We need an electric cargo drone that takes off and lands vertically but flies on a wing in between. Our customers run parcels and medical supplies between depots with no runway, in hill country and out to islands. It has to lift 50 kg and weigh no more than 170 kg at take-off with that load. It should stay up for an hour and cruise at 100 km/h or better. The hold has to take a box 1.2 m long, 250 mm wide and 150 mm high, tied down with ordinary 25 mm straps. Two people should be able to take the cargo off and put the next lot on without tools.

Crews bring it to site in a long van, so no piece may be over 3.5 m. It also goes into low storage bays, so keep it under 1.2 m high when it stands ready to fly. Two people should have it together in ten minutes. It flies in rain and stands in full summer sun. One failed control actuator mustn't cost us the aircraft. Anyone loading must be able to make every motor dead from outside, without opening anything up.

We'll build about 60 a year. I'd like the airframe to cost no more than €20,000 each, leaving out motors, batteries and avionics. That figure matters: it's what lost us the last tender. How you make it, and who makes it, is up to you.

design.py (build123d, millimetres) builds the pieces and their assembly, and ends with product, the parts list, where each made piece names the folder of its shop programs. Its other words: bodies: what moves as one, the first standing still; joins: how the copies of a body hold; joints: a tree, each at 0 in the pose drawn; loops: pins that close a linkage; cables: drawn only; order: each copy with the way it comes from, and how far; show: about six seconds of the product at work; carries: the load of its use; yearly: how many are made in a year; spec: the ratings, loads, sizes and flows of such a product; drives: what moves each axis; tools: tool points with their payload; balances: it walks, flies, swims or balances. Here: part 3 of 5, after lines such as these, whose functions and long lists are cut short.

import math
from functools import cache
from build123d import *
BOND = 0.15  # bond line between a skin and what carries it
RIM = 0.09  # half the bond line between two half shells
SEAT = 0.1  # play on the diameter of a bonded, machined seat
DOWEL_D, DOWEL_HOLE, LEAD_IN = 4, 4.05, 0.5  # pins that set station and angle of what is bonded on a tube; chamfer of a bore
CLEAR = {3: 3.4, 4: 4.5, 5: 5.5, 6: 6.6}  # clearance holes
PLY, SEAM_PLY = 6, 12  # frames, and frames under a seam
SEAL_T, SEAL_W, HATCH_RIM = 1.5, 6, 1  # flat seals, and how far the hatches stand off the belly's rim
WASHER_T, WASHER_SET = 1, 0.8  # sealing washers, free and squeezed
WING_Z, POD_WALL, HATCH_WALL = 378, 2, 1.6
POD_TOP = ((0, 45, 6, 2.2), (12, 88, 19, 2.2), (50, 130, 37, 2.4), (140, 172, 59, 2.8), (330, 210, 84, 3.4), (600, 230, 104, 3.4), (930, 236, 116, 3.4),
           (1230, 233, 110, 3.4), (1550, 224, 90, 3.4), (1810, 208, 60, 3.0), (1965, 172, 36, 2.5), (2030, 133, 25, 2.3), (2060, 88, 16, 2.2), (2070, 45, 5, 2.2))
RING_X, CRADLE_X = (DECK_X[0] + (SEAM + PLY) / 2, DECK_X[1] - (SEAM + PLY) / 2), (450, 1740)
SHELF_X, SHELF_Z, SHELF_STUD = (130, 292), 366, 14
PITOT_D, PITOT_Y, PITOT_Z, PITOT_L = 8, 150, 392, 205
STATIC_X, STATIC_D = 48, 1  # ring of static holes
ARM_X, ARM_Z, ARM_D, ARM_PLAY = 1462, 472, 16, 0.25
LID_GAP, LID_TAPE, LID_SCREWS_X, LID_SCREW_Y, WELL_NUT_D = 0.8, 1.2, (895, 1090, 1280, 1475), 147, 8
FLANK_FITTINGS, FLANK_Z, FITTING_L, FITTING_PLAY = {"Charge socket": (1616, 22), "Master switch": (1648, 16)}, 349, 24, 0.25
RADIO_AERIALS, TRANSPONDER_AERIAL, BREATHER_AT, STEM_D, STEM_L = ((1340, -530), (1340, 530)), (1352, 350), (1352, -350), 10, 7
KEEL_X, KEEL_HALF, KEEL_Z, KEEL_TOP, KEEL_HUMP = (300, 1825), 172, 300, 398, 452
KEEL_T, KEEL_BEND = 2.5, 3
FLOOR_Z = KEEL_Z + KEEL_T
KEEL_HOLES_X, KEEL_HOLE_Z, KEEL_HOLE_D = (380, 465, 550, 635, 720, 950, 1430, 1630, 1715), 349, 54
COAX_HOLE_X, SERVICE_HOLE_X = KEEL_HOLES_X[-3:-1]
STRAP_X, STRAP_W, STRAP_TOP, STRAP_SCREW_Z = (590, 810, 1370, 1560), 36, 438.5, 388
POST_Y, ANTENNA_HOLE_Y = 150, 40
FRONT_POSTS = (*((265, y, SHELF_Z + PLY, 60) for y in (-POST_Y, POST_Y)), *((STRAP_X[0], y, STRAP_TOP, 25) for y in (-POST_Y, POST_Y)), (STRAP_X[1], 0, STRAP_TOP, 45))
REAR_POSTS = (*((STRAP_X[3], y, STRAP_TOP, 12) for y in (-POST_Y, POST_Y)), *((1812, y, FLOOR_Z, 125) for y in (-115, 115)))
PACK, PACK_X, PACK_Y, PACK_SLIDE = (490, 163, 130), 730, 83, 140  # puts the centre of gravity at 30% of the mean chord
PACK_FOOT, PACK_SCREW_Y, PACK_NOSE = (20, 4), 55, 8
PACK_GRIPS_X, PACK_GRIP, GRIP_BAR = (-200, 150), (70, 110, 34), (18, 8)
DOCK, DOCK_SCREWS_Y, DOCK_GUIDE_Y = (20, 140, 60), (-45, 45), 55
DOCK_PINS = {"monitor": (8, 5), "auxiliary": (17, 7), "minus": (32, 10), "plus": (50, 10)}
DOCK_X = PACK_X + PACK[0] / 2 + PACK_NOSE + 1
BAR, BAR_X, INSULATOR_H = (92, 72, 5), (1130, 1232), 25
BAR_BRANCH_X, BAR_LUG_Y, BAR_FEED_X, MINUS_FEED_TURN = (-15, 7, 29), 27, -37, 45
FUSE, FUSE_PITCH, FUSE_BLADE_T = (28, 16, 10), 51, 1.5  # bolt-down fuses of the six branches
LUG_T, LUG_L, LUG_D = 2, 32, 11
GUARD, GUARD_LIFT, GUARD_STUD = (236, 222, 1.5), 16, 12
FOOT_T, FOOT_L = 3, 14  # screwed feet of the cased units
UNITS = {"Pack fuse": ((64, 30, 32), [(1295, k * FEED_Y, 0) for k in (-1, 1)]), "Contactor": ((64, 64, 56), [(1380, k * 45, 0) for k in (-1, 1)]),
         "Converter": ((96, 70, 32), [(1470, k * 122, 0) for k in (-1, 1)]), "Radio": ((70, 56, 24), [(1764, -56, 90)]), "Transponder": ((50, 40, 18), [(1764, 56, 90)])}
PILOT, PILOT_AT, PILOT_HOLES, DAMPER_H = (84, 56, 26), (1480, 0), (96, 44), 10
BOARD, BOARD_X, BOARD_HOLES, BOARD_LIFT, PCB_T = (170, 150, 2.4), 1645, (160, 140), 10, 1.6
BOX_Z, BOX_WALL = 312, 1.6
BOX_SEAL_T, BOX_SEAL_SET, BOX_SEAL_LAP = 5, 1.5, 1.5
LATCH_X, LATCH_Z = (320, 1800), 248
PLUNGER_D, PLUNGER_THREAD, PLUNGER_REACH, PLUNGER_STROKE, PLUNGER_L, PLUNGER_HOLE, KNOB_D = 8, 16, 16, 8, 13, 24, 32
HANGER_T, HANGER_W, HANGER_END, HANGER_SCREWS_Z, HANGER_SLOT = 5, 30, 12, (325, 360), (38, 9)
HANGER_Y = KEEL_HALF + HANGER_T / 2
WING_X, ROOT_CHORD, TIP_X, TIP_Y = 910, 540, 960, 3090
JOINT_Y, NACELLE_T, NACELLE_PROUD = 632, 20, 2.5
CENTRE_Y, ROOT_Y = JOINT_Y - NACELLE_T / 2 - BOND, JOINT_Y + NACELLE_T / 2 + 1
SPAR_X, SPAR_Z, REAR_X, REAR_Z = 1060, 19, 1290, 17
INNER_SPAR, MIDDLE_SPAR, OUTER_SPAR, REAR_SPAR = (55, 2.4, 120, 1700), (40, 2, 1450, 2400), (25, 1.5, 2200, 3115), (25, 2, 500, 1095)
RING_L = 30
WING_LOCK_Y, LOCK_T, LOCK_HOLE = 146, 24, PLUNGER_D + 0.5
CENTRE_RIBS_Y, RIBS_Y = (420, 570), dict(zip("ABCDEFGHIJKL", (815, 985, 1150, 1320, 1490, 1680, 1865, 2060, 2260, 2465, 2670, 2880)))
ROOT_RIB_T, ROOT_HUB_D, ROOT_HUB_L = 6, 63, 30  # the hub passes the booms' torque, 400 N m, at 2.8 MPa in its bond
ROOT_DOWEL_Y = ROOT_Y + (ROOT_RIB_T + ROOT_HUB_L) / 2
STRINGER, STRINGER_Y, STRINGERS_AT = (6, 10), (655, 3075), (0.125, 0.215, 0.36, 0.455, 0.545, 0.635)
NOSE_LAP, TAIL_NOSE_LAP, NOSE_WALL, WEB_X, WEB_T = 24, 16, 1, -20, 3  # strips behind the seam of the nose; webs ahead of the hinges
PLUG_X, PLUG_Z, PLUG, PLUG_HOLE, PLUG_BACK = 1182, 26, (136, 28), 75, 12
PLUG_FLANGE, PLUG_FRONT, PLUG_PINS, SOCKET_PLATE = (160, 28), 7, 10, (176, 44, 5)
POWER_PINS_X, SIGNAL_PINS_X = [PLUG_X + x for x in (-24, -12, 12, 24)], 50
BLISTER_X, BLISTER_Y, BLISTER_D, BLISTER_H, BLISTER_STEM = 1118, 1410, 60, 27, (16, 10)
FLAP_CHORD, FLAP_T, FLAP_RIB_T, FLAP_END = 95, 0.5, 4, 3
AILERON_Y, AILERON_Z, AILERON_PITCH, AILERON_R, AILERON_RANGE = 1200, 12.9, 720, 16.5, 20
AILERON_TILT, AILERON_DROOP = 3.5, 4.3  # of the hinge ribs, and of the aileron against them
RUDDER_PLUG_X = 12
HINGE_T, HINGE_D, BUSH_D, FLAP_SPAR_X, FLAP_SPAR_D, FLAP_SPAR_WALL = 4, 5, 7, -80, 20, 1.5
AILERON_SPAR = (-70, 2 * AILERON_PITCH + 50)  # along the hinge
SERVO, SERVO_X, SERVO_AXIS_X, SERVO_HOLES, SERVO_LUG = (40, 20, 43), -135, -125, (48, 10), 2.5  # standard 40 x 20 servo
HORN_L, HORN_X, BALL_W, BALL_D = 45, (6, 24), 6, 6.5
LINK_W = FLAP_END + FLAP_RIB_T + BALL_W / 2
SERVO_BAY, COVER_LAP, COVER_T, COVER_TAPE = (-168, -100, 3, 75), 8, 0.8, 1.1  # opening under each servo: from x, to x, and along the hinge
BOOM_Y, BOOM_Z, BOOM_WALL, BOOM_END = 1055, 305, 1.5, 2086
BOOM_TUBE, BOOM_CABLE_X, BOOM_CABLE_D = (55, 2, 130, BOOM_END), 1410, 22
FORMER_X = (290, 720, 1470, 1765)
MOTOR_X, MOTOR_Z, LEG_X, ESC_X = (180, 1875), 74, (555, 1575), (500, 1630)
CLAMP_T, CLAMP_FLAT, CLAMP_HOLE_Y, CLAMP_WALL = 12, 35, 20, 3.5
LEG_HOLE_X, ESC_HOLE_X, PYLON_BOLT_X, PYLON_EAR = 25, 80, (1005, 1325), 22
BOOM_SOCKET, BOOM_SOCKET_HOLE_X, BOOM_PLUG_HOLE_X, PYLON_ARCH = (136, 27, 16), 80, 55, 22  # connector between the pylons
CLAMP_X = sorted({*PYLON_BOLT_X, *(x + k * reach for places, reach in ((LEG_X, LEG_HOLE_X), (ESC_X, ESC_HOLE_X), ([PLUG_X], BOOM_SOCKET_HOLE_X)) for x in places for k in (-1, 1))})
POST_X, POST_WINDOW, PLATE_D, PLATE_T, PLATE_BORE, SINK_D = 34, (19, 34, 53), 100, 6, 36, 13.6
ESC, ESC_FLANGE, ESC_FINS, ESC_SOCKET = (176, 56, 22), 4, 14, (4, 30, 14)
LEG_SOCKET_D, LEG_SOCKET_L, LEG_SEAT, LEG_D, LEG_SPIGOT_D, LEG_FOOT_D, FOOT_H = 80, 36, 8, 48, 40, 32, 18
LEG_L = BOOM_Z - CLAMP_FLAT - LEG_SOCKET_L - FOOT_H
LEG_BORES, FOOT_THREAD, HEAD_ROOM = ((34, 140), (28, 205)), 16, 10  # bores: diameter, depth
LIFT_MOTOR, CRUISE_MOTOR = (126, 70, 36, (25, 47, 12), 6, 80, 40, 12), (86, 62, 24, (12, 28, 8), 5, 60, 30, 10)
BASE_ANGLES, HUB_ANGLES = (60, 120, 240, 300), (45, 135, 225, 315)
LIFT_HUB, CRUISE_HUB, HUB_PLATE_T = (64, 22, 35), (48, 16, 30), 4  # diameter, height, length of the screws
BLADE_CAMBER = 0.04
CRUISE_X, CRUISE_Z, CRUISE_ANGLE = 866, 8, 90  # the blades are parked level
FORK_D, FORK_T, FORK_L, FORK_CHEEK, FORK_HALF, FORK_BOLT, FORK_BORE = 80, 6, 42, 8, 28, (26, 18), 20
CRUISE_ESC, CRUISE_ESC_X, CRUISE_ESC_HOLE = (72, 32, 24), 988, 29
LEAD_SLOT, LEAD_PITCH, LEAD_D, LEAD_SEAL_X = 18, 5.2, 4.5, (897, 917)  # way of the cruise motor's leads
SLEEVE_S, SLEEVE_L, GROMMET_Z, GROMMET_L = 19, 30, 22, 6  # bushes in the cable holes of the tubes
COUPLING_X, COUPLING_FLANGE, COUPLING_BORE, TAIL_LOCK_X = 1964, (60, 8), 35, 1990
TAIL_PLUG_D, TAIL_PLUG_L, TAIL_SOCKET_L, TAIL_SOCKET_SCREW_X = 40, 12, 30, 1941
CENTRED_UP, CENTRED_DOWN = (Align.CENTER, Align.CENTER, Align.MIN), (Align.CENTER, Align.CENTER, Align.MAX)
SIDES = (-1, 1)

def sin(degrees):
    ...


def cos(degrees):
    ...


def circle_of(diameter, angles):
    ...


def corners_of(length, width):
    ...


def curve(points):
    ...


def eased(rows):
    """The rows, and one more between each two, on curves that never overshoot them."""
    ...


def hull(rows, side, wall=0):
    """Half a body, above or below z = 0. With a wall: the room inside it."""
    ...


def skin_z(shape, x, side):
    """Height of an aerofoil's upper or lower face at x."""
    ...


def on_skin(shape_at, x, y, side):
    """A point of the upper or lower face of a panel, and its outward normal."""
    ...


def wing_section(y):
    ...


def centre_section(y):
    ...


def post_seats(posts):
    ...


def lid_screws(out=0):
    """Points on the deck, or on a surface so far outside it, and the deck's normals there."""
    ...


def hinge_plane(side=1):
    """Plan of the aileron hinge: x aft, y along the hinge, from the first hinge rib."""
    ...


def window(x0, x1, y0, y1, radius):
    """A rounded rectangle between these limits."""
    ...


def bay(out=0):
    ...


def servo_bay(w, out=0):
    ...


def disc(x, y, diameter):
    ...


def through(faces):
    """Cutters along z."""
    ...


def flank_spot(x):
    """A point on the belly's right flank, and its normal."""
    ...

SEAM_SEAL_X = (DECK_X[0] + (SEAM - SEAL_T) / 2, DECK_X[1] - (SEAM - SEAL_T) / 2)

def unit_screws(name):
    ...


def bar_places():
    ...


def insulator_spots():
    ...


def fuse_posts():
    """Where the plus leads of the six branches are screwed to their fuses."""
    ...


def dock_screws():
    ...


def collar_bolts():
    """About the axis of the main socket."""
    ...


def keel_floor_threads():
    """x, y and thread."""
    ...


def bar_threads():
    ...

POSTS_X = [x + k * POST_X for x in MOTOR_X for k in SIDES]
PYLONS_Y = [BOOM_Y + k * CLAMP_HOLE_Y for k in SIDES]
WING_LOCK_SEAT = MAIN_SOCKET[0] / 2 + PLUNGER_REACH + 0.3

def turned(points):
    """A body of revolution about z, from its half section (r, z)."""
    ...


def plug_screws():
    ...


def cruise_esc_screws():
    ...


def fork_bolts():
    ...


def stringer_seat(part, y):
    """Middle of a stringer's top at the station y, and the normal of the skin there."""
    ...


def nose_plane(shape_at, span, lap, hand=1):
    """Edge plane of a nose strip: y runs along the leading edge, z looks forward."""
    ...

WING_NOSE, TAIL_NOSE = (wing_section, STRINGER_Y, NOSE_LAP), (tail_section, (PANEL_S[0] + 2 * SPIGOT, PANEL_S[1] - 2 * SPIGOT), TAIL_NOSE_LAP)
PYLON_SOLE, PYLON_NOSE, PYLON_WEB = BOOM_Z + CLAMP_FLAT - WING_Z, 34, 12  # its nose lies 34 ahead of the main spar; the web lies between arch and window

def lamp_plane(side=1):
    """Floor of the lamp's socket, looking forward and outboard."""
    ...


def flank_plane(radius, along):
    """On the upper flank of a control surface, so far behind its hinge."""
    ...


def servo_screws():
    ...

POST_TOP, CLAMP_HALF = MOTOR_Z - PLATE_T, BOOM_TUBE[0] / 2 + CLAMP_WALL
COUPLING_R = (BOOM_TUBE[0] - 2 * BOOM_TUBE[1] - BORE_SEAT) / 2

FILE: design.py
def make_lid_tape():
    """The lid squeezes it by a third."""
    with BuildPart() as tape:
        with BuildSketch():
            add(bay(SEAL_W))
            add(bay(0.5), mode=Mode.SUBTRACT)
        extrude(amount=200)
        add(hull(POD_TOP, 1, -LID_TAPE), mode=Mode.INTERSECT)
        add(hull(POD_TOP, 1), mode=Mode.SUBTRACT)
    return tape.part


def make_cover_tape():
    with BuildPart() as tape:
        with BuildSketch():
            add(servo_bay(0, COVER_LAP))
            add(servo_bay(0), mode=Mode.SUBTRACT)
        extrude(amount=COVER_TAPE / 2, both=True)
    return tape.part


def make_foot():
    with BuildPart() as foot:
        Cylinder(LEG_FOOT_D / 2 + 1, FOOT_H, align=CENTRED_DOWN)
        fillet(foot.edges().sort_by(Axis.Z)[0], 6)
        Cylinder(4, 13, align=CENTRED_UP)
    return foot.part


# ---------------------------------------------------------------- bought: drives

BASE_T, BELL_TOP, MOTOR_THREAD = 8, 4, 10


def bearing_heights(motor):
    return BASE_T - 4, motor[1] - MOTOR_THREAD - motor[3][2] - 2


def make_motor_base(motor):
    diameter, _, _, (_, outside, wide), thread, circle, *_ = motor
    with BuildPart() as base:
        Cylinder(diameter / 2 - 4, BASE_T - 3, align=CENTRED_UP)
        Cylinder(outside / 2 + 4, bearing_heights(motor)[1] + wide, align=CENTRED_UP)
        with Locations(*circle_of(circle, BASE_ANGLES)):
            Cylinder(thread, MOTOR_THREAD, align=CENTRED_UP)
            Cylinder(thread / 2, MOTOR_THREAD, align=CENTRED_UP, mode=Mode.SUBTRACT)
        with Locations(*circle_of(circle, (0, 90, 180, 270))):
            Hole(diameter / 18)
        with Locations((0, 0, 1)):
            Cylinder(outside / 2, motor[1], align=CENTRED_UP, mode=Mode.SUBTRACT)
    return base.part


def make_motor_stator(motor):
    """Laminated teeth with their coils, on a spider."""
    diameter, high, teeth, (_, outside, _), *_ = motor
    tip, slot = diameter / 2 - 5.5, math.pi * (diameter - 34) / teeth
    with BuildPart() as stator:
        with BuildSketch(Plane.XY.offset(MOTOR_THREAD + 1)):
            Circle(tip - 11)
            with PolarLocations(tip - 6.2, teeth):
                Rectangle(12, slot - 1.2)
            with Locations(*circle_of(tip - 11 + outside / 2 + 4, range(30, 360, 60))):
                Circle((tip - 11 - outside / 2 - 4) / 2 - 2.5, mode=Mode.SUBTRACT)
            Circle(outside / 2 + 4, mode=Mode.SUBTRACT)
        extrude(amount=high - 2 * MOTOR_THREAD - 2)
    return stator.part


def make_motor_bearing(motor):
    bore, outside, wide = motor[3]
    r0, r1 = bore / 2 + 0.02, outside / 2
    return turned([(r0, 0), (r0 + 2.5, 0), (r0 + 2.5, 0.5), (r1 - 2.5, 0.5), (r1 - 2.5, 0), (r1, 0), (r1, wide), (r1 - 2.5, wide), (r1 - 2.5, wide - 0.5), (r0 + 2.5, wide - 0.5), (r0 + 2.5, wide), (r0, wide)])


def make_motor_bell(motor):
    """Magnet bell with its shaft and the pilot for the hub."""
    diameter, high, teeth, (bore, _, wide), thread, _, circle, pilot = motor
    r, (low, top) = diameter / 2, bearing_heights(motor)
    with BuildPart() as bell:
        add(turned([(0, low - 2), (bore / 2 + 2, low - 2), (bore / 2 + 2, low - 0.05), (bore / 2, low - 0.05), (bore / 2, top + wide + 0.05), (bore / 2 + 2, top + wide + 0.05),
                    (bore / 2 + 2, high - MOTOR_THREAD), (circle / 2 + thread, high - MOTOR_THREAD), (circle / 2 + thread + 3, high - BELL_TOP), (r - 2, high - BELL_TOP), (r - 2, BASE_T - 2),
                    (r, BASE_T - 2), (r, high - 3), (r - 4, high), (pilot / 2 - 0.02, high), (pilot / 2 - 0.02, high + 7), (pilot / 2 - 1, high + 8), (0, high + 8)]))
        with BuildSketch(Plane.XY.offset(MOTOR_THREAD + 1)):
            with PolarLocations(r - 3.2, teeth * 7 // 6):
                Rectangle(3, 0.7 * math.pi * diameter / (teeth * 7 // 6))  # magnets
        extrude(amount=high - 2 * MOTOR_THREAD - 2)
        with BuildSketch(Plane.XY.offset(high)):
            with Locations(*circle_of(r - 5 + circle / 2 + thread + 3, range(0, 360, 45))):
                Circle((r - 5 - circle / 2 - thread - 3) / 2 - 1.5)  # vents
        extrude(amount=-BELL_TOP, mode=Mode.SUBTRACT)
        with Locations(*[(x, y, high) for x, y in circle_of(circle, HUB_ANGLES)]):
            Cylinder(thread / 2, MOTOR_THREAD, align=CENTRED_DOWN, mode=Mode.SUBTRACT)
    return bell.part


def make_airscrew(rows, hub, motor, hand):
    """Two blades along x. hand = 1 turns anticlockwise, seen from the side it pulls toward."""
    wires = []
    for radius, chord, thick, twist in eased(rows):
        at = Pos(radius, 0, hub[1] / 2) * Rot(90 - hand * (90 - twist), 0, 0)
        shaped = min(twist / 7, 1)  # the root is a plain oval
        height = lambda k, a: k * thick / 2 * sin(a) * (1 + 0.4 * k * cos(a) * shaped) + hand * BLADE_CAMBER * chord * (sin(a) ** 2 - 0.5) * shaped
        face = lambda k: curve([(0, k * chord / 2 * cos(a), height(k, a)) for a in range(0, 181, 20)])
        wires.append(Wire([face(1), face(-1)]).moved(at))
    blade = Solid.make_loft(wires)
    with BuildPart() as airscrew:
        Cylinder(hub[0] / 2, hub[1], align=CENTRED_UP, rotation=(0, 0, 90))
        add([blade, blade.rotate(Axis.Z, 180)])
        add(through([disc(0, 0, motor[7]), *(disc(x, y, motor[4] + 0.2) for x, y in circle_of(motor[6], HUB_ANGLES))]), mode=Mode.SUBTRACT)
    return airscrew.part


def make_lift_controller():
    length, wide, high = ESC
    with BuildPart() as esc:
        with BuildSketch():
            RectangleRounded(length, wide, 4)
        extrude(amount=high)
        with Locations(*[(x, y, high) for x, y in corners_of(2 * ESC_HOLE_X, 2 * CLAMP_HOLE_Y)]):
            CounterBoreHole(CLEAR[5] / 2, HEAD_ROOM / 2, high - ESC_FLANGE)
        with BuildSketch(Plane.XY.offset(high)):
            with GridLocations(0, 6.5, 1, 8):
                Rectangle(2 * (ESC_HOLE_X - HEAD_ROOM), 2.5)
        extrude(amount=ESC_FINS)
        with Locations(*[(k * length / 2, 0, high / 2) for k in SIDES]):
            Box(2 * ESC_SOCKET[0], *ESC_SOCKET[1:], mode=Mode.SUBTRACT)  # keyed sockets: supply and bus at one end, phases and Hall lead at the other
    return esc.part


def make_cruise_controller():
    with BuildPart() as esc:
        with BuildSketch():
            RectangleRounded(*CRUISE_ESC[:2], 3)
            add([disc(k * CRUISE_ESC_HOLE, 0, CLEAR[3]) for k in SIDES], mode=Mode.SUBTRACT)
        extrude(amount=CRUISE_ESC[2])
        Box(43, LEAD_SLOT - 1, ESC_SOCKET[0], align=CENTRED_UP, mode=Mode.SUBTRACT)  # keyed sockets
    return esc.part


SERVO_TOP, SERVO_SOCKET = LINK_W + BALL_W / 2 - 2, 4  # top of the case, from the middle of its rib; depth of its socket


def make_servo_case():
    with BuildPart() as case:
        with BuildSketch(Plane.XY.offset(SERVO_TOP - SERVO[2])):
            add(window(SERVO_X - SERVO[0] / 2, SERVO_X + SERVO[0] / 2, -SERVO[1] / 2, SERVO[1] / 2, 1))
        extrude(amount=SERVO[2])
        with BuildSketch(Plane.XY.offset(HINGE_T / 2)):
            add(window(SERVO_X - 27.5, SERVO_X + 27.5, -9, 9, 2))
            add([disc(x, y, CLEAR[3]) for x, y in servo_screws()], mode=Mode.SUBTRACT)
        extrude(amount=SERVO_LUG)
        with Locations((SERVO_AXIS_X, 0, SERVO_TOP)):
            Cylinder(4.03, 10, align=CENTRED_DOWN, mode=Mode.SUBTRACT)
        with Locations((SERVO_AXIS_X, 0, SERVO_TOP - 7.9)):
            Cylinder(7.2, 2.2, align=CENTRED_DOWN, mode=Mode.SUBTRACT)
        with Locations((SERVO_X, 0, SERVO_TOP - SERVO[2])):
            Box(10, 6, SERVO_SOCKET, align=CENTRED_UP, mode=Mode.SUBTRACT)  # keyed socket
    return case.part


def make_servo_output():
    """Output shaft with its last gear and its arm."""
    with BuildPart() as output:
        with BuildSketch(Plane.XY.offset(SERVO_TOP + 2)):
            Circle(7)
            Polygon((-7, 0), (-4.5, -HORN_L), (4.5, -HORN_L), (7, 0), align=None)
            add(disc(0, -HORN_L, 9))
            add(disc(0, -HORN_L, 3), mode=Mode.SUBTRACT)
        extrude(amount=4)
        with Locations((0, 0, SERVO_TOP - 10)):
            Cylinder(4, 12, align=CENTRED_UP)
            Cylinder(7, 2, align=CENTRED_UP)
    return output.part


def make_pushrod():
    with BuildPart() as rod:
        with Locations((SERVO_AXIS_X / 2, 0, 0)):
            Cylinder(1.5, -SERVO_AXIS_X, rotation=(0, 90, 0))
        with Locations((SERVO_AXIS_X + 10, 0, 0), (-10, 0, 0)):
            Cylinder(2.2, 18, rotation=(0, 90, 0))
        with Locations((SERVO_AXIS_X, 0, 0), (0, 0, 0)):
            Cylinder(4.8, 4.6)
            Sphere(BALL_D / 2 + 0.04, mode=Mode.SUBTRACT)
    return rod.part


def make_pushrod_ball():
    with BuildPart() as ball:
        Sphere(BALL_D / 2)
        Cylinder(2.1, BALL_W)
        Box(10, 10, BALL_W, mode=Mode.INTERSECT)
        Hole(1.55)
    return ball.part


# ---------------------------------------------------------------- bought: electrics


def make_unit(name):
    """A cased unit with a foot at each end."""
    length, wide, high = UNITS[name][0]
    with BuildPart() as unit:
        with BuildSketch():
            RectangleRounded(length + 2 * FOOT_L, min(wide, 24), 5)
            add([disc(k * (length + FOOT_L) / 2, 0, CLEAR[4]) for k in SIDES], mode=Mode.SUBTRACT)
        extrude(amount=FOOT_T)
        with BuildSketch():
            RectangleRounded(length, wide, 14 if name == "Contactor" else 4)
        extrude(amount=high)
        chamfer(unit.edges().group_by(Axis.Z)[-1], 2)
        if name == "Converter":
            with Locations((0, 0, high)), GridLocations(0, 8, 1, 8):
                Box(length, 4, 16, mode=Mode.SUBTRACT)
    return unit.part


def make_branch_fuse():
    """Its first hole is at the origin, its second along x."""
    with BuildPart() as fuse:
        with BuildSketch():
            add(window(-8, FUSE_PITCH + 8, -FUSE[1] / 2, FUSE[1] / 2, 2))
            add([disc(x, 0, CLEAR[6]) for x in (0, FUSE_PITCH)], mode=Mode.SUBTRACT)
        extrude(amount=FUSE_BLADE_T)
        with Locations((FUSE_PITCH / 2, 0, FUSE_BLADE_T / 2)):
            Box(*FUSE)
    return fuse.part

def make_autopilot():
    with BuildPart() as pilot:
        with BuildSketch():
            RectangleRounded(PILOT_HOLES[0] + 10, PILOT[1], 5)
            add([disc(x, y, CLEAR[3]) for x, y in corners_of(*PILOT_HOLES)], mode=Mode.SUBTRACT)
        extrude(amount=FOOT_T)
        with BuildSketch():
            RectangleRounded(*PILOT[:2], 5)
        extrude(amount=PILOT[2])
        chamfer(pilot.edges().group_by(Axis.Z)[-1], 3)
    return pilot.part


def dock_pins(play=0):
    """Sections (y, z) of the dock's contacts and its two guide pins."""
    return [*(disc(0, z, d + play) for z, d in DOCK_PINS.values()), *(disc(k * DOCK_GUIDE_Y, DOCK[2] / 2, 10 + play) for k in SIDES)]


def make_battery():
    with BuildPart() as battery:
        with BuildSketch():
            RectangleRounded(*PACK[:2], 8)
        extrude(amount=PACK[2])
        chamfer(battery.edges().group_by(Axis.Z)[-1], 3)
        with BuildSketch():
            add(window(-PACK[0] / 2 - PACK_FOOT[0], 0, -PACK_SCREW_Y - 12, PACK_SCREW_Y + 12, 6))
            add([disc(-(PACK[0] + PACK_FOOT[0]) / 2, k * PACK_SCREW_Y, CLEAR[6] + 1) for k in SIDES], mode=Mode.SUBTRACT)
        extrude(amount=PACK_FOOT[1])
        with Locations(*[(x, 0, PACK[2]) for x in PACK_GRIPS_X]):
            Box(*PACK_GRIP, align=CENTRED_DOWN, mode=Mode.SUBTRACT)  # grip, with 26 for the fingers under and beside its bar
            Box(GRIP_BAR[0], PACK_GRIP[1], GRIP_BAR[1], align=CENTRED_DOWN)
        with Locations((PACK[0] / 2, 0, DOCK[2] / 2)):
            Box(2 * PACK_NOSE, DOCK[1], DOCK[2] - 4)  # socket block
        with BuildSketch(Plane.YZ.offset(PACK[0] / 2)):
            add(dock_pins(1))
        extrude(amount=PACK_NOSE, both=True, mode=Mode.SUBTRACT)
    return battery.part


def make_pack_dock():
    """The pack slides onto its guide pins and floating contacts."""
    length, wide, high = DOCK
    with BuildPart() as dock:
        Box(length, wide, high, align=(Align.MIN, Align.CENTER, Align.MIN))
        with BuildSketch():
            for y in DOCK_SCREWS_Y:
                add(window(0, length + FOOT_L, y - 6.5, y + 6.5, 3))
                add(disc(length + FOOT_L / 2, y, CLEAR[4]), mode=Mode.SUBTRACT)
        extrude(amount=FOOT_T)
        with BuildSketch(Plane.YZ):
            add(dock_pins())
        extrude(amount=-14)
    return dock.part


def make_lug():
    with BuildPart() as lug:
        with BuildSketch():
            add(window(-7, 16, -LUG_D / 2, LUG_D / 2, 3))
            Circle(CLEAR[6] / 2, mode=Mode.SUBTRACT)
        extrude(amount=LUG_T)
        with Locations((LUG_L - 10, 0, LUG_D / 2 + 0.5)):
            Cylinder(LUG_D / 2, 20, rotation=(0, 90, 0))
    return lug.part


def contacts(play=0):
    """Four power contacts and two keyed signal blocks."""
    return [*(disc(x - PLUG_X, 0, 8 + play) for x in POWER_PINS_X), *(window(k * SIGNAL_PINS_X - 10 - play / 2, k * SIGNAL_PINS_X + 10 + play / 2, -8 - play / 2, 8 + play / 2, 3) for k in SIDES)]


def connector(male, body, front, back, flange, holes, bore):
    """A blind-mate connector whose contacts float by 1. Its flange stands on z = 0, and it mates toward +z. It is screwed on from that side, and comes out there on 100 of slack in its leads."""
    with BuildPart() as half:
        with BuildSketch():
            RectangleRounded(*flange, 7)
            add([disc(x, y, bore) for x, y in holes], mode=Mode.SUBTRACT)
        extrude(amount=FOOT_T)
        with BuildSketch(Plane.XY.offset(-back)):
            RectangleRounded(*body, 7)
        extrude(amount=front + back)
        with BuildSketch(Plane.XY.offset(front)):
            add(contacts(0 if male else 0.4))
        extrude(amount=PLUG_PINS if male else -PLUG_PINS - 1, mode=Mode.ADD if male else Mode.SUBTRACT)
    return half.part


SOCKET_FRONT = ROOT_Y - PLUG_FRONT - (JOINT_Y - NACELLE_T / 2) - 0.5
BOOM_PLUG_FRONT = PYLON_ARCH - BOOM_SOCKET[2] - 0.5
BOOM_SOCKET_HOLES, BOOM_PLUG_HOLES = corners_of(2 * BOOM_SOCKET_HOLE_X, 2 * CLAMP_HOLE_Y), corners_of(2 * BOOM_PLUG_HOLE_X, 2 * CLAMP_HOLE_Y)


def make_wing_connector(male):
    front, back = (PLUG_FRONT, ROOT_RIB_T + PLUG_BACK) if male else (SOCKET_FRONT, PLUG_BACK)
    return connector(male, PLUG, front, back, PLUG_FLANGE, [(k * PLUG_HOLE, 0) for k in SIDES], CLEAR[3])


def make_boom_plug():
    return connector(True, BOOM_SOCKET[:2], BOOM_PLUG_FRONT, PLUG_BACK, (BOOM_SOCKET[0] + 4, 52), BOOM_PLUG_HOLES, CLEAR[3])


def make_boom_socket():
    return connector(False, BOOM_SOCKET[:2], BOOM_SOCKET[2], 0, (2 * BOOM_SOCKET_HOLE_X + CLAMP_T, 52), BOOM_SOCKET_HOLES, CLEAR[5])


def make_tail_plug():
    r = (TAIL_PLUG_D - SEAT) / 2
    return turned([(0, -14), (11, -14), (12, -13), (12, 0), (r, 0), (r, TAIL_PLUG_L), (0, TAIL_PLUG_L)])


def make_tail_receptacle():
    """One screw holds it in the boom tube, from which it can be drawn on the slack of its lead."""
    with BuildPart() as receptacle:
        add(turned([(0, -TAIL_SOCKET_L), (COUPLING_R, -TAIL_SOCKET_L), (COUPLING_R, -0.5), (12.2, -0.5), (12.2, -15), (0, -15)]))
        with Locations(Plane((0, -COUPLING_R, TAIL_SOCKET_SCREW_X - COUPLING_X), z_dir=(0, -1, 0))):
            Hole(2, 10)
    return receptacle.part


def make_arming_socket():
    return turned([(0, -22), (ARM_D / 2, -22), (ARM_D / 2, 0), (12, 0), (12, 3), (5.05, 3), (5.05, -7), (5.5, -7), (5.5, -12), (0, -12)])


def make_arming_plug():
    with BuildPart() as plug:
        with Locations((0, 0, -12)):
            Cylinder(5, 23, align=CENTRED_UP)
            Cone(4.6, 5.4, 4.9, align=CENTRED_UP)  # latch
        with BuildSketch(Plane.XY.offset(10)):
            SlotOverall(60, 12)
        extrude(amount=6)
    return plug.part


def make_flank_fitting(name):
    """A sealed panel socket under its cap, or a key switch."""
    r = FLANK_FITTINGS[name][1] / 2
    return turned([(0, -FITTING_L), (r, -FITTING_L), (r, 0), (r + 4, 0), (r + 4, 3), (r + 1, 6), (0, 6)])


def make_aerial(length):
    """A whip on a sealed foot; with no length, the pod's breather."""
    whip = [(3.5, 12), (2.5, length), (0, length)] if length else [(0, 8)]
    return turned([(0, -STEM_L), (STEM_D / 2, -STEM_L), (STEM_D / 2, 0), (8, 0), (8, 8), *whip])


def make_blister():
    with BuildPart() as dome:
        Cylinder(BLISTER_D / 2, BLISTER_H, align=CENTRED_UP)
        fillet(dome.edges().sort_by(Axis.Z)[-1], 22)
        Cylinder(BLISTER_STEM[0] / 2, BLISTER_STEM[1], align=CENTRED_DOWN)
    return dome.part


def make_array_antenna():
    with BuildPart() as antenna:
        Cylinder(62, 22, align=CENTRED_UP)
        chamfer(antenna.edges().sort_by(Axis.Z)[-1], 6)
        with Locations(*[(0, k * ANTENNA_HOLE_Y, 22) for k in SIDES]):
            CounterBoreHole(CLEAR[5] / 2, 5, 17)
    return antenna.part


def make_pitot():
    """The bore leads the total pressure to one hose; a jacket leads that of the static holes to the other. The jacket isn't drawn"""
    with BuildPart() as probe:
        add(turned([(1, 0), (PITOT_D / 2, 6), (PITOT_D / 2, PITOT_L), (1, PITOT_L)]))
        with Locations(*[Plane((PITOT_D / 2 * cos(a), PITOT_D / 2 * sin(a), STATIC_X), z_dir=(cos(a), sin(a), 0)) for a in HUB_ANGLES]):
            Hole(STATIC_D / 2, 1.5)
    return probe.part


# ---------------------------------------------------------------- layout: where each copy sits, what holds it, and when it goes in

PLACES, BODIES, JOINS, ORDER, SCREWS = {}, {"airframe": []}, [], [], {}
JOINTS, LOOPS, DRIVES, CABLES = [], [], [], []
UP, DOWN, FORE, AFT = (0, 0, 1), (0, 0, -1), (-1, 0, 0), (1, 0, 0)
STAND = Rot(90, 0, 0)  # a rib: its y becomes z
ACROSS = Location(Plane.YZ)  # a frame or a tube along x
SPANWISE = Location(Plane((0, 0, 0), x_dir=(1, 0, 0), z_dir=(0, 1, 0)))
WING = Pos(0, 0, WING_Z)
NAMES = {-1: "left", 1: "right"}


def numbers(vector):
    return [round(v, 5) for v in vector]


def spot(frame, *point):
    return (frame * Pos(*point)).position


def heading(frame, *way):
    return spot(frame, *way) - frame.position


def facing(point, way, x_dir=None):
    """A place whose z looks that way."""
    return Location(Plane(tuple(point), x_dir=x_dir, z_dir=tuple(way)))


def place(piece, at, body="airframe"):
    PLACES.setdefault(piece, []).append(at)
    name = f"{piece}-{len(PLACES[piece])}"
    BODIES.setdefault(body, []).append(name)
    return name


def put(steps, copies, way=None, travel=0):
    steps.append({"put": list(copies), **({"from": numbers(way), "travel": travel} if way else {})})


def join(copy, others, how="glue"):
    JOINS.extend([copy, other, how] for other in others)


def fit(steps, piece, at, way=None, travel=0, on=(), how="glue", body="airframe"):
    """Places one copy, puts it in from that way, and joins it to others."""
    copy = place(piece, at, body)
    put(steps, [copy], way, travel)
    join(copy, on, how)
    return copy


def fit_all(steps, piece, places, way, travel, on=(), body="airframe"):
    copies = [place(piece, at, body) for at in places]
    put(steps, copies, way, travel)
    for copy in copies:
        join(copy, on)
    return copies


def drive_in(steps, d, length, points, way, travel=150, kind="Screw", body="airframe"):
    """Screws whose heads bear at these points and look that way."""
    name = f"{kind} M{d}x{length}"
    SCREWS[name] = (kind, d, length)
    return fit_all(steps, name, [facing(point, way) for point in points], way, travel, body=body)


def module(steps, name, inner, way, travel):
    steps += [{"group": name, "steps": inner}]
    put(steps, ["@" + name], way, travel)


def pin(steps, length, point, way, collar):
    """Bonds a dowel in a collar; it reaches through the tube's wall. Its outer end lies at this point and looks that way."""
    fit(steps, f"Dowel {DOWEL_D}x{length}", facing(point, -Vector(way)), way, 15, [collar])


def hinge(name, on, at, axis, limit=None):
    JOINTS.append({"name": name, "type": "hinge", "on": on, "moves": name, "at": numbers(at), "axis": numbers(axis), **({"range": [-limit, limit]} if limit else {})})


def lay_motor(steps, name, kind, motor, at, turn=0):
    """The parts of one outrunner, on their own hinge."""
    base, bell = place(f"{kind} motor base", at), place(f"{kind} motor bell", at * Rot(0, 0, turn), name)
    inside = [place(f"{kind} motor stator", at), *(place(f"{kind} motor bearing", at * Pos(0, 0, z)) for z in bearing_heights(motor))]
    put(steps, [base, *inside, bell], heading(at, *UP), 100)
    hinge(name, "airframe", spot(at, 0, 0, motor[1] / 2), heading(at, *UP))
    rated, peak, rpm = (23, 40, 4300) if kind == "Lift" else (5, 10, 5500)
    DRIVES.append({"joint": name, "by": [base, bell], "rated": rated, "peak": peak, "speed": 6 * rpm})


def lay_airscrew(steps, name, piece, plate, motor, hub, at):
    way, at = heading(at, *UP), at * Pos(0, 0, motor[1])
    fit(steps, piece, at, way, 100, body=name)
    fit(steps, plate, at * Pos(0, 0, hub[1]), way, 100, body=name)
    drive_in(steps, motor[4], hub[2], [spot(at, x, y, hub[1] + HUB_PLATE_T) for x, y in circle_of(motor[6], HUB_ANGLES)], way, body=name)


def lay_plunger(name, at, on="airframe"):
    """A spring plunger, whose knob is pulled along z."""
    pair, way = [place("Plunger body", at, on), place("Plunger pin", at, name)], heading(at, *UP)
    put(ORDER, pair, way, 60)
    JOINTS.append({"name": name, "type": "slide", "on": on, "moves": name, "at": numbers(at.position), "axis": numbers(way), "range": [0, PLUNGER_STROKE], "holds_by": pair})


def lay_controls(kind, label, frame, side, radius, pitch, limit, droop=0):
    """Two control surfaces with their hinge ribs and servos. frame: x aft, y times side along the hinge.
    Gives the steps that build them, the steps that link them once the skins are on, and the ribs.
    The rod is bonded for life; a servo comes out through the opening under its cover."""
    steps, links, ribs = [], [], []
    out = heading(frame, 0, side, 0)
    drooped = frame * Rot(0, droop, 0)
    flat = lambda w, at=frame: at * Pos(0, side * w, 0) * STAND
    outward = lambda w, x=0, at=frame: facing(spot(frame, x, side * w, 0), out, tuple(heading(at, *AFT)))
    horn = heading(drooped, 0, 0, -HORN_L)
    rod = fit(steps, f"{kind} rod", flat(pitch))
    for k, end in enumerate(("inner", "outer")):
        name, w, inner = f"{label} {end} {kind.lower()}", k * pitch, []
        ribs.append(fit(steps, "Servo rib", flat(w), out, 2 * pitch + 20, [rod]))
        skin_ = fit(inner, f"{kind} skin", flat(w + pitch / 2, drooped), body=name)
        if kind == "Ruddervator":
            seat = flat(w + pitch / 2) * flank_plane(radius, RUDDER_PLUG_X)
            fit(inner, "Oil plug", seat, heading(seat, *UP), 20, [skin_], "press", name)
        for piece, at, way in ((f"{kind} horn", w + FLAP_END, -1), (f"{kind} rib", w + pitch - FLAP_END, 1)):
            rib = fit(inner, piece, flat(at - way * FLAP_RIB_T / 2, drooped), out * way, 20, [skin_], body=name)
            fit(inner, "Hinge bush", facing(spot(frame, 0, side * at, 0), out * way), out * way, 20, [rib], "press", name)
        module(steps, name, inner, out, 2 * pitch + 20)
        case = place("Servo case", outward(w))
        arm = place("Servo output", outward(w, SERVO_AXIS_X, drooped) * Rot(0, 0, 90 + 90 * side), name + " servo")
        put(steps, [case, arm], out, 200)
        drive_in(steps, 3, 6, [spot(frame, x, side * (w + HINGE_T / 2 + SERVO_LUG), z) for x, z in servo_screws()], out)
        eyes = {body: spot(frame, x, side * (w + LINK_W), 0) + horn for body, x in ((name + " servo", SERVO_AXIS_X), (name, 0))}
        put(links, [place("Pushrod", Pos(horn) * flat(w + LINK_W), name + " pushrod"), *(place("Pushrod ball", facing(eye, out), body) for body, eye in eyes.items())], heading(frame, *DOWN), 40)
        for (body, eye), way in zip(eyes.items(), SIDES):
            drive_in(links, 3, 10, [eye + out * way * BALL_W / 2], out * way, 40, body=body)
        axis = heading(frame, 0, 1, 0)
        hinge(name + " servo", "airframe", spot(frame, SERVO_AXIS_X, side * (w + SERVO_TOP - 4), 0), axis, limit)
        hinge(name + " pushrod", name + " servo", eyes[name + " servo"], axis)
        hinge(name, "airframe", spot(frame, 0, side * (w + pitch / 2), 0), axis)
        LOOPS.append({"between": [name + " pushrod", name], "at": numbers(eyes[name]), "axis": numbers(axis)})
        DRIVES.append({"joint": name + " servo", "by": [case, arm], "rated": 4, "peak": 8, "speed": 300})
    ribs.append(fit(steps, "Hinge rib", flat(2 * pitch), out, 20, [rod]))
    return steps, links, ribs


def lay_covers(steps, frame, hand, shape_at, plan, pitch, sheet):
    """Tapes a cover under each servo. They bend to the skin, and are drawn flat"""
    x0, x1, w0, w1 = SERVO_BAY
    x, w = (x0 + x1) / 2, (w0 + w1) / 2
    for start in (0, pitch):
        spots = [spot(plan, u, start + v, 0) for u, v in ((x, w), (x0, w), (x1, w), (x, w0), (x, w1))]
        middle, front, back, inner, outer = (spot(frame, p.X, hand * p.Y, skin_z(shape_at(p.Y), p.X, -1) - RIM) for p in spots)
        normal, aside = (back - front).cross(outer - inner).normalized(), []
        at = facing((middle + front + back) / 3, normal, tuple(back - front)) * Pos(-x, -w, 0)
        cover = fit(aside, "Servo cover", at * Pos(0, 0, -hand * (COVER_TAPE + COVER_T / 2)))
        fit(aside, "Cover tape", at * Pos(0, 0, -hand * COVER_TAPE / 2), normal * hand, 10, [cover, sheet])
        module(steps, cover.lower(), aside, heading(frame, *DOWN), 60)


def lay_webs(steps, pieces, plan, hand, ribs, way):
    """The webs ahead of two control surfaces. plan: x aft, y times hand along the hinge."""
    at = plan * Pos(WEB_X, 0, 0) * Rot(0, 0, 90 - 90 * hand) * ACROSS
    return [fit(steps, piece, at, way, 80, ribs[k:k + 2]) for k, piece in enumerate(pieces)]


def clinch(steps, d, points, way, sheet):
    """Clinch nuts, pressed that way into a sheet."""
    for point in points:
        fit(steps, f"Clinch nut M{d}", facing(point, way), -Vector(way), 10, [sheet], "press")


BAR_TOP = FLOOR_Z + INSULATOR_H + BAR[2]


def lug_places():
    """The lugs of the minus bar and the plus bar: pole, side, and number of the branch or "feed"."""
    lugs = {}
    for side in SIDES:
        for k, x in enumerate(BAR_BRANCH_X):
            lugs["minus", side, k] = Pos(BAR_X[0] + x, side * BAR_LUG_Y, BAR_TOP) * Rot(0, 0, side * 90)
            lugs["plus", side, k] = Pos(BAR_X[1] - x, side * (BAR_LUG_Y + FUSE_PITCH), BAR_TOP + FUSE_BLADE_T) * Rot(0, 0, side * 90)
        lugs["minus", side, "feed"] = Pos(BAR_X[0] + BAR_FEED_X, side * BAR_LUG_Y, BAR_TOP) * Rot(0, 0, side * (180 - MINUS_FEED_TURN))
        lugs["plus", side, "feed"] = Pos(BAR_X[1] - BAR_FEED_X, side * BAR_LUG_Y, BAR_TOP)
    return lugs


def lay_electrics(steps):
    """Everything that is screwed to the keel's floor."""
    top, lugs = BAR_TOP, lug_places().values()
    ways = dict.fromkeys(("Converter", "Autopilot"), [[0, 0, 60], [-40, 0, 0], [0, 0, 150]])  # they go in under the rear ring
    fit_all(steps, "Busbar insulator", [Pos(x, y, FLOOR_Z) for x, y in insulator_spots()], UP, 150)
    fit_all(steps, "Fuse insulator", [Pos(x, y, FLOOR_Z) for x, y in fuse_posts()], UP, 150)
    for at, pole in zip(bar_places(), ("minus", "plus")):
        inner, at = [], Pos(0, 0, top - BAR[2]) * at
        clinch(inner, 6, [spot(at, x, y, 0) for x, y in bar_threads()], UP, fit(inner, "Busbar", at))
        module(steps, f"{pole} bar", inner, UP, 150)
    fit_all(steps, "Guard spacer", [Pos(x, y, top) for x, y in insulator_spots()], UP, 150)
    fuses = {(x, side): Pos(BAR_X[1] - x, side * BAR_LUG_Y, top) * Rot(0, 0, side * 90) for x in BAR_BRANCH_X for side in SIDES}
    for piece, branches in (("Cruise fuse", BAR_BRANCH_X[:1]), ("Lift fuse", BAR_BRANCH_X[1:])):
        fit_all(steps, piece, [fuses[x, side] for x in branches for side in SIDES], UP, 150)
    fit_all(steps, "Cable lug", lugs, UP, 150)
    drive_in(steps, 6, 12, [*(spot(at, 0, 0, LUG_T) for at in lugs), *(spot(at, 0, 0, FUSE_BLADE_T) for at in fuses.values())], UP)
    fit(steps, "Busbar guard", Pos(sum(BAR_X) / 2, 0, top + GUARD_LIFT), UP, 150)
    drive_in(steps, 6, 10, [(x, y, top + GUARD_LIFT + GUARD[2]) for x, y in insulator_spots()], UP, 150, "Button screw")
    fit_all(steps, "Pack dock", [Pos(DOCK_X, side * PACK_Y, FLOOR_Z) for side in SIDES], UP, 150)
    drive_in(steps, 4, 8, [(x, y, FLOOR_Z + FOOT_T) for x, y in dock_screws()], UP)
    for name, (_, places) in UNITS.items():
        steps.append({"put": [place(name, Pos(x, y, FLOOR_Z) * Rot(0, 0, turn)) for x, y, turn in places], "path": ways.get(name, [[0, 0, 150]])})
        drive_in(steps, 4, 8, [(x, y, FLOOR_Z + FOOT_T) for x, y in unit_screws(name)], UP)
    for piece, foot, (x0, y0), holes, lift, thick in (("Autopilot", "Damper", PILOT_AT, PILOT_HOLES, DAMPER_H, FOOT_T), ("Interface board", "Board spacer", (BOARD_X, 0), BOARD_HOLES, BOARD_LIFT, BOARD[2])):
        fit_all(steps, foot, [Pos(x0 + x, y0 + y, FLOOR_Z) for x, y in corners_of(*holes)], UP, 150)
        steps.append({"put": [place(piece, Pos(x0, y0, FLOOR_Z + lift))], "path": ways.get(piece, [[0, 0, 150]])})
        drive_in(steps, 3, 6, [(x0 + x, y0 + y, FLOOR_Z + lift + thick) for x, y in corners_of(*holes)], UP)


def under_wing(x, y):
    """Place of a fitting that hangs under the centre wing."""
    point, normal = on_skin(lambda at: centre_section(abs(at)), x, y, -1)
    return WING * facing(point + normal * BOND, normal)


def flank_place(name):
    point, normal = flank_spot(FLANK_FITTINGS[name][0])
    return WING * Pos(0, 0, -RIM) * facing(point + normal * 0.1, normal, tuple(normal.cross(Vector(UP))))


def lay_belly_fittings(belly):
    for name in FLANK_FITTINGS:
        fit(ORDER, name, flank_place(name), heading(flank_place(name), *UP), 40, [belly])
    for piece, spots in (("Radio aerial", RADIO_AERIALS), ("Transponder aerial", [TRANSPONDER_AERIAL]), ("Breather", [BREATHER_AT])):
        fit_all(ORDER, piece, [under_wing(x, y) for x, y in spots], DOWN, 30, [belly])
    fit(ORDER, "Container seal", Pos(0, 0, BOX_Z - RIM - BOX_SEAL_SET), DOWN, 120, [belly])


def lay_straps(steps, stations):
    threads = [*((x, y) for x, y, z, _ in FRONT_POSTS + REAR_POSTS if z == STRAP_TOP), *((STRAP_X[2], k * ANTENNA_HOLE_Y) for k in SIDES)]
    for station in stations:
        inner = []
        strap = fit(inner, "Strap", Pos(station, 0, STRAP_TOP) * Rot(180, 0, 0))
        clinch(inner, 5, [(x, y, STRAP_TOP - KEEL_T) for x, y in threads if x == station], UP, strap)
        module(steps, f"strap at {station}", inner, UP, 150)
    for side in SIDES:
        drive_in(steps, 5, 8, [(x, side * (KEEL_HALF + KEEL_T), STRAP_SCREW_Z) for x in stations], (0, side, 0), 80, "Button screw")


def lay_hatch(steps, hatch, posts):
    """Spacers, then the hatch (a piece, or a group that is built aside), then its screws."""
    for x, y, z, length in posts:
        fit(steps, f"Hatch spacer {length}", Pos(x, y, z), UP, 150)
        if z == SHELF_Z + PLY:
            fit(steps, "Lock nut M5", Pos(x, y, SHELF_Z) * Rot(180, 0, 0), DOWN, 14)
            steps[-1] = {"put": steps[-1]["put"], "path": [[0, 0, -14], [-50, -y, 0], [0, 0, 150]]}
    put(steps, [hatch], UP, 200)
    fit_all(steps, "Sealing washer M5", [Pos(x, y, z) for x, y, z, _ in post_seats(posts)], UP, 60)
    drive_in(steps, 5, 8, [(x, y, z + WASHER_SET) for x, y, z, _ in post_seats(posts)], UP, 60, "Button screw")


def lay_lid(deck):
    """The arming lead has 300 of slack, so that the lid can be laid aside; it is drawn straight"""
    steps, top = [], WING * Pos(0, 0, RIM)
    fit(ORDER, "Lid tape", top, UP, 60, [deck])
    for point, way in lid_screws():
        fit(ORDER, "Well nut", top * facing(point, way), way, 30, [deck], "press")
    lid = fit(steps, "Lid", top)
    arming = fit(steps, "Arming socket", Pos(ARM_X, 0, ARM_Z), UP, 60, [lid])
    fit(steps, "Arming plug", Pos(ARM_X, 0, ARM_Z), UP, 60, [arming], "snap")
    module(ORDER, "lid", steps, UP, 80)
    for point, way in lid_screws(LID_GAP + HATCH_WALL):
        fit(ORDER, "Sealing washer M4", top * facing(point, way), way, 30)
        drive_in(ORDER, 4, 16, [spot(top, *(point + way * WASHER_SET))], way, 40, "Button screw")


def lay_collar_bolts(side):
    """From outside the keel's wall; each nut comes down beside the socket."""
    drive_in(ORDER, 6, 50, [(SPAR_X + x, side * KEEL_HALF, WING_Z + SPAR_Z + z) for x, z in collar_bolts()], (0, side, 0), 80)
    for x, z in collar_bolts():
        nut = place("Lock nut M6", facing((SPAR_X + x, side * (WING_LOCK_Y - LOCK_T / 2), WING_Z + SPAR_Z + z), (0, -side, 0), AFT))
        ORDER.append({"put": [nut], "path": [[0, -side * 20, 0], [x / 2, 0, 0], [0, 0, 150]]})


def lay_pod():
    keel = fit(ORDER, "Keel", Pos(0, 0, KEEL_Z))
    frames = [fit(ORDER, piece, Pos(x, 0, WING_Z) * ACROSS, way, 600, [keel]) for piece, x, way in (
        ("Front ring", RING_X[0], FORE), ("Rear ring", RING_X[1], AFT), ("Front cradle", CRADLE_X[0], DOWN), ("Rear cradle", CRADLE_X[1], DOWN))]
    for x, y, d in keel_floor_threads():
        clinch(ORDER, d, [(x, y, KEEL_Z)], UP, keel)
    for side in SIDES:
        clinch(ORDER, 5, [(x, side * (KEEL_HALF - KEEL_T), STRAP_SCREW_Z) for x in STRAP_X], (0, side, 0), keel)
        fit(ORDER, "Edge trim", Pos(0, side * (KEEL_HALF - KEEL_T / 2), KEEL_Z) * STAND, (0, side, 0), 20, [keel])
    for x, side in ((COAX_HOLE_X, -1), (COAX_HOLE_X, 1), (SERVICE_HOLE_X, 1)):
        fit(ORDER, "Keel grommet", facing((x, side * (KEEL_HALF - (KEEL_T + GROMMET_L) / 2), KEEL_HOLE_Z), (0, side, 0)), (0, side, 0), 20, [keel])
    lay_electrics(ORDER)
    for side in SIDES:
        fit_all(ORDER, "Hanger", [Pos(x, side * HANGER_Y, LATCH_Z) * STAND for x in LATCH_X], (0, side, 0), 100)
        drive_in(ORDER, 5, 8, [(x, side * (KEEL_HALF - KEEL_T), z) for x in LATCH_X for z in HANGER_SCREWS_Z], (0, -side, 0), 20, "Button screw")
        ORDER[-1] = {"put": ORDER[-1]["put"], "path": [[0, -side * 20, 0], [0, 0, 150]]}
    collars = fit_all(ORDER, "Wing lock collar", [facing((SPAR_X, side * WING_LOCK_Y, WING_Z + SPAR_Z), (0, side, 0), AFT) for side in SIDES], UP, 100, [keel])
    sockets = [fit(ORDER, piece, Pos(x, 0, WING_Z + z) * SPANWISE, (0, 1, 0), 900, [keel]) for piece, x, z in (("Main socket", SPAR_X, SPAR_Z), ("Rear socket", REAR_X, REAR_Z))]
    join(sockets[0], collars)
    for side in SIDES:
        lay_collar_bolts(side)
    ribs = [fit(ORDER, "Centre rib", Pos(0, side * y, WING_Z) * STAND, (0, side, 0), 250, sockets) for side in SIDES for y in CENTRE_RIBS_Y]
    lay_straps(ORDER, STRAP_X[2:])
    fit(ORDER, "Array antenna", Pos(STRAP_X[2], 0, STRAP_TOP), UP, 100)
    drive_in(ORDER, 5, 12, [(STRAP_X[2], k * ANTENNA_HOLE_Y, STRAP_TOP + 5) for k in SIDES], UP)
    belly = fit(ORDER, "Belly", WING * Pos(0, 0, -RIM), DOWN, 200, frames + ribs)
    for x in LATCH_X:
        for side in SIDES:
            fit(ORDER, "Hanger grommet", Pos(x, side * HANGER_Y, KEEL_Z), DOWN, 80, [belly], "press")
    fit(ORDER, "Nose shelf", Pos(0, 0, SHELF_Z), UP, 100, [belly])
    lay_belly_fittings(belly)
    deck = fit(ORDER, "Deck", WING * Pos(0, 0, RIM), UP, 200, [belly, *frames[:2], *ribs])
    for end, x, way, ring in zip(("Front", "Rear"), SEAM_SEAL_X, (FORE, AFT), frames):
        fit(ORDER, f"{end} seam seal", Pos(x, 0, WING_Z) * ACROSS, way, 10, [ring])
        fit(ORDER, f"{end} seal", WING * Pos(0, 0, -RIM), UP, 150, [belly])
    lay_lid(deck)
    lay_hatch(ORDER, place("Rear hatch", WING * Pos(0, 0, RIM)), REAR_POSTS)
    for side in SIDES:
        lay_nacelle(side, [*sockets, belly, deck])


def lay_nacelle(side, bonded):
    """The controller sits on the outer face, and lies open when the wing is off."""
    steps, out, inboard = [], (0, side, 0), (0, -side, 0)
    face, outer_face = (side * (JOINT_Y + k * NACELLE_T / 2) for k in SIDES)
    rib = fit(steps, "Nacelle rib", Pos(0, side * JOINT_Y, WING_Z) * STAND, on=bonded)
    fit(steps, "Socket plate", Pos(0, face - side * SOCKET_PLATE[2] / 2, WING_Z) * STAND, inboard, 20, [rib])
    fit(steps, "Lead grommet", Pos(LEAD_SEAL_X[0], side * JOINT_Y, WING_Z + CRUISE_Z) * Rot(90 - 90 * side, 0, 0), out, 30, [rib])
    fit(steps, "Root seal", Pos(0, outer_face + side * SEAL_T / 2, WING_Z) * STAND, out, 20, [rib])
    module(ORDER, f"{NAMES[side]} nacelle", steps, out, 80)
    fit(ORDER, "Wing socket", facing((PLUG_X, face, WING_Z + PLUG_Z), out, AFT), out, 60)
    drive_in(ORDER, 3, 8, [(x, face + side * FOOT_T, WING_Z + z) for x, z in plug_screws()], out, 60)
    fit(ORDER, "Cruise controller", facing((CRUISE_ESC_X, outer_face, WING_Z + CRUISE_Z), out, AFT), out, 40)
    drive_in(ORDER, 3, 30, [(x, outer_face + side * CRUISE_ESC[2], WING_Z + z) for x, z in cruise_esc_screws()], out, 60)
    steps, axis = [], (CRUISE_X, side * JOINT_Y, WING_Z + CRUISE_Z)
    fork = facing(axis, AFT, UP)
    fit(steps, "Motor fork", fork)
    lay_motor(steps, f"{NAMES[side]} propeller", "Cruise", CRUISE_MOTOR, facing(axis, FORE, UP), CRUISE_ANGLE)
    drive_in(steps, 5, 14, [spot(fork, x, y, FORK_T) for x, y in circle_of(CRUISE_MOTOR[5], BASE_ANGLES)], AFT, 80)
    module(ORDER, f"{NAMES[side]} cruise drive", steps, FORE, 60)
    cheek = (NACELLE_T + SEAT) / 2 + FORK_CHEEK
    drive_in(ORDER, 6, 45, [(x, side * (JOINT_Y + cheek), WING_Z + z) for x, z in fork_bolts()], (0, side, 0), 80)
    fit_all(ORDER, "Lock nut M6", [facing((x, side * (JOINT_Y - cheek), WING_Z + z), inboard, AFT) for x, z in fork_bolts()], inboard, 40)


def aileron_frame(side):
    return Pos(0, 0, WING_Z + AILERON_Z) * hinge_plane(side) * Rot(0, AILERON_TILT, 0)


def blister_place(side):
    point, normal = on_skin(wing_section, BLISTER_X, BLISTER_Y, 1)
    return WING * facing((point.X, side * point.Y, point.Z + 0.1), (normal.X, side * normal.Y, normal.Z))


def lay_wing(side):
    """The skins are bonded at 45 C, so that they stay taut in the sun."""
    steps, out, inboard, label = [], (0, side, 0), (0, -side, 0), NAMES[side]
    along = lambda x, z, y=0: facing((x, side * y, WING_Z + z), out, AFT)
    rib_at = lambda y: Pos(0, side * y, WING_Z) * STAND
    spars = [fit(steps, "Inner spar", along(SPAR_X, SPAR_Z))]
    fit(steps, "Main spar nose", along(SPAR_X, SPAR_Z, INNER_SPAR[2]), inboard, 20, spars, "press")
    for piece, ring, (*_, start, _), (*_, end) in (("Middle spar", "Inner ring", MIDDLE_SPAR, INNER_SPAR), ("Outer spar", "Outer ring", OUTER_SPAR, MIDDLE_SPAR)):
        inner = []  # the rings go on the thinner tube first; it is pushed in until the second lies flush
        spars.append(fit(inner, piece, along(SPAR_X, SPAR_Z)))
        for y in (end - RING_L, start):
            join(fit(inner, ring, along(SPAR_X, SPAR_Z, y), inboard, 300, spars[-1:]), spars[-2:-1])
        module(steps, f"{label} {piece.lower()}", inner, out, 300)
    gripped = []
    for y in PYLONS_Y[::-1]:
        gripped.append(fit(steps, "Pylon", rib_at(y), inboard, 1000, spars[:1]))
        pin(steps, 10, (SPAR_X - PYLON_NOSE, side * y, WING_Z + SPAR_Z), FORE, gripped[-1])
    ribs = [fit(steps, f"Wing rib {letter}", rib_at(y), inboard, 900, spars[:1]) for letter, y in reversed(RIBS_Y.items()) if y < BOOM_Y]
    root = fit(steps, f"{label.title()} root rib", rib_at(ROOT_Y), inboard, 600, spars[:1])
    pin(steps, 8, (SPAR_X - ROOT_HUB_D / 2, side * ROOT_DOWEL_Y, WING_Z + SPAR_Z), FORE, root)
    rear = fit(steps, "Rear spar", along(REAR_X, REAR_Z), inboard, 1000, [*gripped, *ribs, root])
    fit(steps, "Rear spar nose", along(REAR_X, REAR_Z, REAR_SPAR[2]), inboard, 20, [rear], "press")
    outer = {y: fit(steps, f"Wing rib {letter}", rib_at(y), out, TIP_Y + 50 - y, [spars[(y > INNER_SPAR[3]) + (y > MIDDLE_SPAR[3])]]) for letter, y in RIBS_Y.items() if y > BOOM_Y}
    frame, ribs = aileron_frame(side), [*ribs, *outer.values()]
    controls, links, hinge_ribs = lay_controls("Aileron", label, frame, side, AILERON_R, AILERON_PITCH, AILERON_RANGE, AILERON_DROOP)
    module(steps, f"{label} ailerons", controls, AFT, 300)
    fit(steps, "Aileron spar", facing(spot(frame, FLAP_SPAR_X, 0, 0), heading(frame, *out)), heading(frame, *out), 2000,
        hinge_ribs + [rib for y, rib in outer.items() if y < AILERON_Y + AILERON_SPAR[1]])
    lining_ = lay_webs(steps, ("Inner wing web", "Outer wing web"), WING * hinge_plane(side), side, hinge_ribs, UP)
    strip = WING * Location(nose_plane(*WING_NOSE, side))
    lining_ += [fit(steps, f"{label.title()} nose strip", strip, heading(strip, *UP), 60, ribs), root, *ribs]
    stringers = []
    for part in STRINGERS_AT:
        (start, normal), (end, _) = ([Vector(p.X, side * p.Y, p.Z) for p in stringer_seat(part, y)] for y in STRINGER_Y)
        stringers.append(fit(steps, "Stringer", WING * facing((start + end) / 2, end - start, tuple(normal.cross(end - start))), normal, 40, ribs))
    upper = fit(steps, f"{label.title()} upper skin", WING * Pos(0, 0, RIM), UP, 100, lining_ + stringers)
    lower = fit(steps, f"{label.title()} lower skin", WING * Pos(0, 0, -RIM), heading(Rot(0, AILERON_TILT + AILERON_DROOP, 0), *DOWN), 100, [*lining_, upper])
    lay_covers(steps, WING, side, wing_section, hinge_plane(), AILERON_PITCH, lower)
    steps += links
    fit(steps, "Wing plug", facing((PLUG_X, side * ROOT_Y, WING_Z + PLUG_Z), inboard, AFT), inboard, 60)
    drive_in(steps, 3, 8, [(x, side * (ROOT_Y - FOOT_T), WING_Z + z) for x, z in plug_screws()], inboard, 60)
    plug = facing((PLUG_X, side * BOOM_Y, WING_Z + PYLON_SOLE + PYLON_ARCH), DOWN, AFT)
    fit(steps, "Boom plug", plug, DOWN, 60)
    drive_in(steps, 3, 10, [spot(plug, x, y, FOOT_T) for x, y in BOOM_PLUG_HOLES], DOWN, 60)
    tip = fit(steps, f"{label.title()} tip", WING, out, 60, [upper, lower, spars[2]])
    lamp = WING * Location(lamp_plane(side))
    fit(steps, "Green lamp board" if side > 0 else "Lamp board", lamp, heading(lamp, *UP), 40, [tip])
    fit(steps, "Green lens" if side > 0 else "Red lens", lamp, heading(lamp, *UP), 40, [tip])
    fit(steps, "Heading antenna", blister_place(side), heading(blister_place(side), *UP), 50, [upper])
    module(ORDER, f"{label} wing", steps, out, 560)
    lay_plunger(f"{label} wing lock", facing((SPAR_X - WING_LOCK_SEAT, side * WING_LOCK_Y, WING_Z + SPAR_Z), FORE, UP))
    ORDER[-1] = {"put": ORDER[-1]["put"], "path": [[-300, 0, 0], [0, 0, 200]]}

def lay_boom(side):
    steps, label, axis = [], NAMES[side], Pos(0, side * BOOM_Y, BOOM_Z)
    tube_ = fit(steps, "Boom tube", axis * facing((0, 0, 0), AFT, UP))
    rings = [*((x, "Tube clamp") for x in CLAMP_X), *((x, "Motor post") for x in POSTS_X), *((x, f"Former {letter}") for x, letter in zip(FORMER_X, "ABCD"))]
    formers = []
    for x, piece in sorted(rings, key=lambda ring: abs(ring[0] - SPAR_X)):
        copy = fit(steps, piece, axis * Pos(x, 0, 0) * ACROSS, FORE if x < SPAR_X else AFT, 1000, [tube_])
        if x in FORMER_X:
            formers.append(copy)
        else:
            pin(steps, 8, spot(axis, x, -CLAMP_HALF, 0), (0, -1, 0), copy)
    fit(steps, "Boom grommet", axis * Pos(BOOM_CABLE_X, 0, GROMMET_Z), UP, 30, [tube_])
    fit(steps, "Tail lock collar", axis * facing((TAIL_LOCK_X, 0, 0), AFT, UP), AFT, 150, [tube_])
    fit(steps, "Tail receptacle", axis * Pos(COUPLING_X, 0, 0) * ACROSS, AFT, 200)
    drive_in(steps, 4, 10, [spot(axis, TAIL_SOCKET_SCREW_X, 0, -BOOM_TUBE[0] / 2)], DOWN, 40, "Button screw")
    fit_all(steps, "Motor plate", [axis * Pos(x, 0, MOTOR_Z) for x in MOTOR_X], UP, 50)
    drive_in(steps, 6, 16, [spot(axis, x + dx, y, MOTOR_Z) for x in MOTOR_X for dx, y in corners_of(2 * POST_X, 2 * CLAMP_HOLE_Y)], UP, 50, "Countersunk screw")
    top = fit(steps, "Boom top", axis * Pos(0, 0, RIM), UP, 150, formers)
    fit(steps, "Boom bottom", axis * Pos(0, 0, -RIM), DOWN, 100, [*formers, top])
    fit(steps, "Boom socket", axis * Pos(PLUG_X, 0, CLAMP_FLAT), UP, 60)
    drive_in(steps, 5, 12, [spot(axis, PLUG_X + x, y, CLAMP_FLAT + FOOT_T) for x, y in BOOM_SOCKET_HOLES], UP)
    fit_all(steps, "Lift controller", [axis * Pos(x, 0, CLAMP_FLAT) for x in ESC_X], UP, 100)
    drive_in(steps, 5, 12, [spot(axis, x + dx, y, CLAMP_FLAT + ESC_FLANGE) for x in ESC_X for dx, y in corners_of(2 * ESC_HOLE_X, 2 * CLAMP_HOLE_Y)], UP)
    for x, end in zip(MOTOR_X, ("front", "rear")):
        lay_motor(steps, f"{label} {end} rotor", "Lift", LIFT_MOTOR, axis * Pos(x, 0, MOTOR_Z))
        drive_in(steps, 6, 14, [spot(axis, x + dx, y, POST_TOP) for dx, y in circle_of(LIFT_MOTOR[5], BASE_ANGLES)], DOWN, 200)
    for x in LEG_X:
        sole = axis * Pos(x, 0, -CLAMP_FLAT)
        socket = fit(steps, "Leg socket", sole, DOWN, 50)
        drive_in(steps, 5, 16, [spot(sole, dx, y, -LEG_SEAT) for dx, y in corners_of(2 * LEG_HOLE_X, 2 * CLAMP_HOLE_Y)], DOWN, 60)
        fit(steps, "Leg", sole * Pos(0, 0, -LEG_SOCKET_L), DOWN, 50, [socket])
        fit(steps, "Foot", sole * Pos(0, 0, -LEG_SOCKET_L - LEG_L), DOWN, 30)
    module(ORDER, f"{label} boom", steps, DOWN, 200)
    drive_in(ORDER, 5, 30, [spot(axis, x, k * CLAMP_HOLE_Y, CLAMP_FLAT + PYLON_EAR) for x in PYLON_BOLT_X for k in SIDES], UP)
    for x in PYLON_BOLT_X:
        for y in PYLONS_Y:
            fit(ORDER, "Blanking plug", Pos(x, side * y, WING_Z + skin_z(wing_section(y), x, 1)), UP, 20, [f"{label.title()} upper skin-1"], "press")
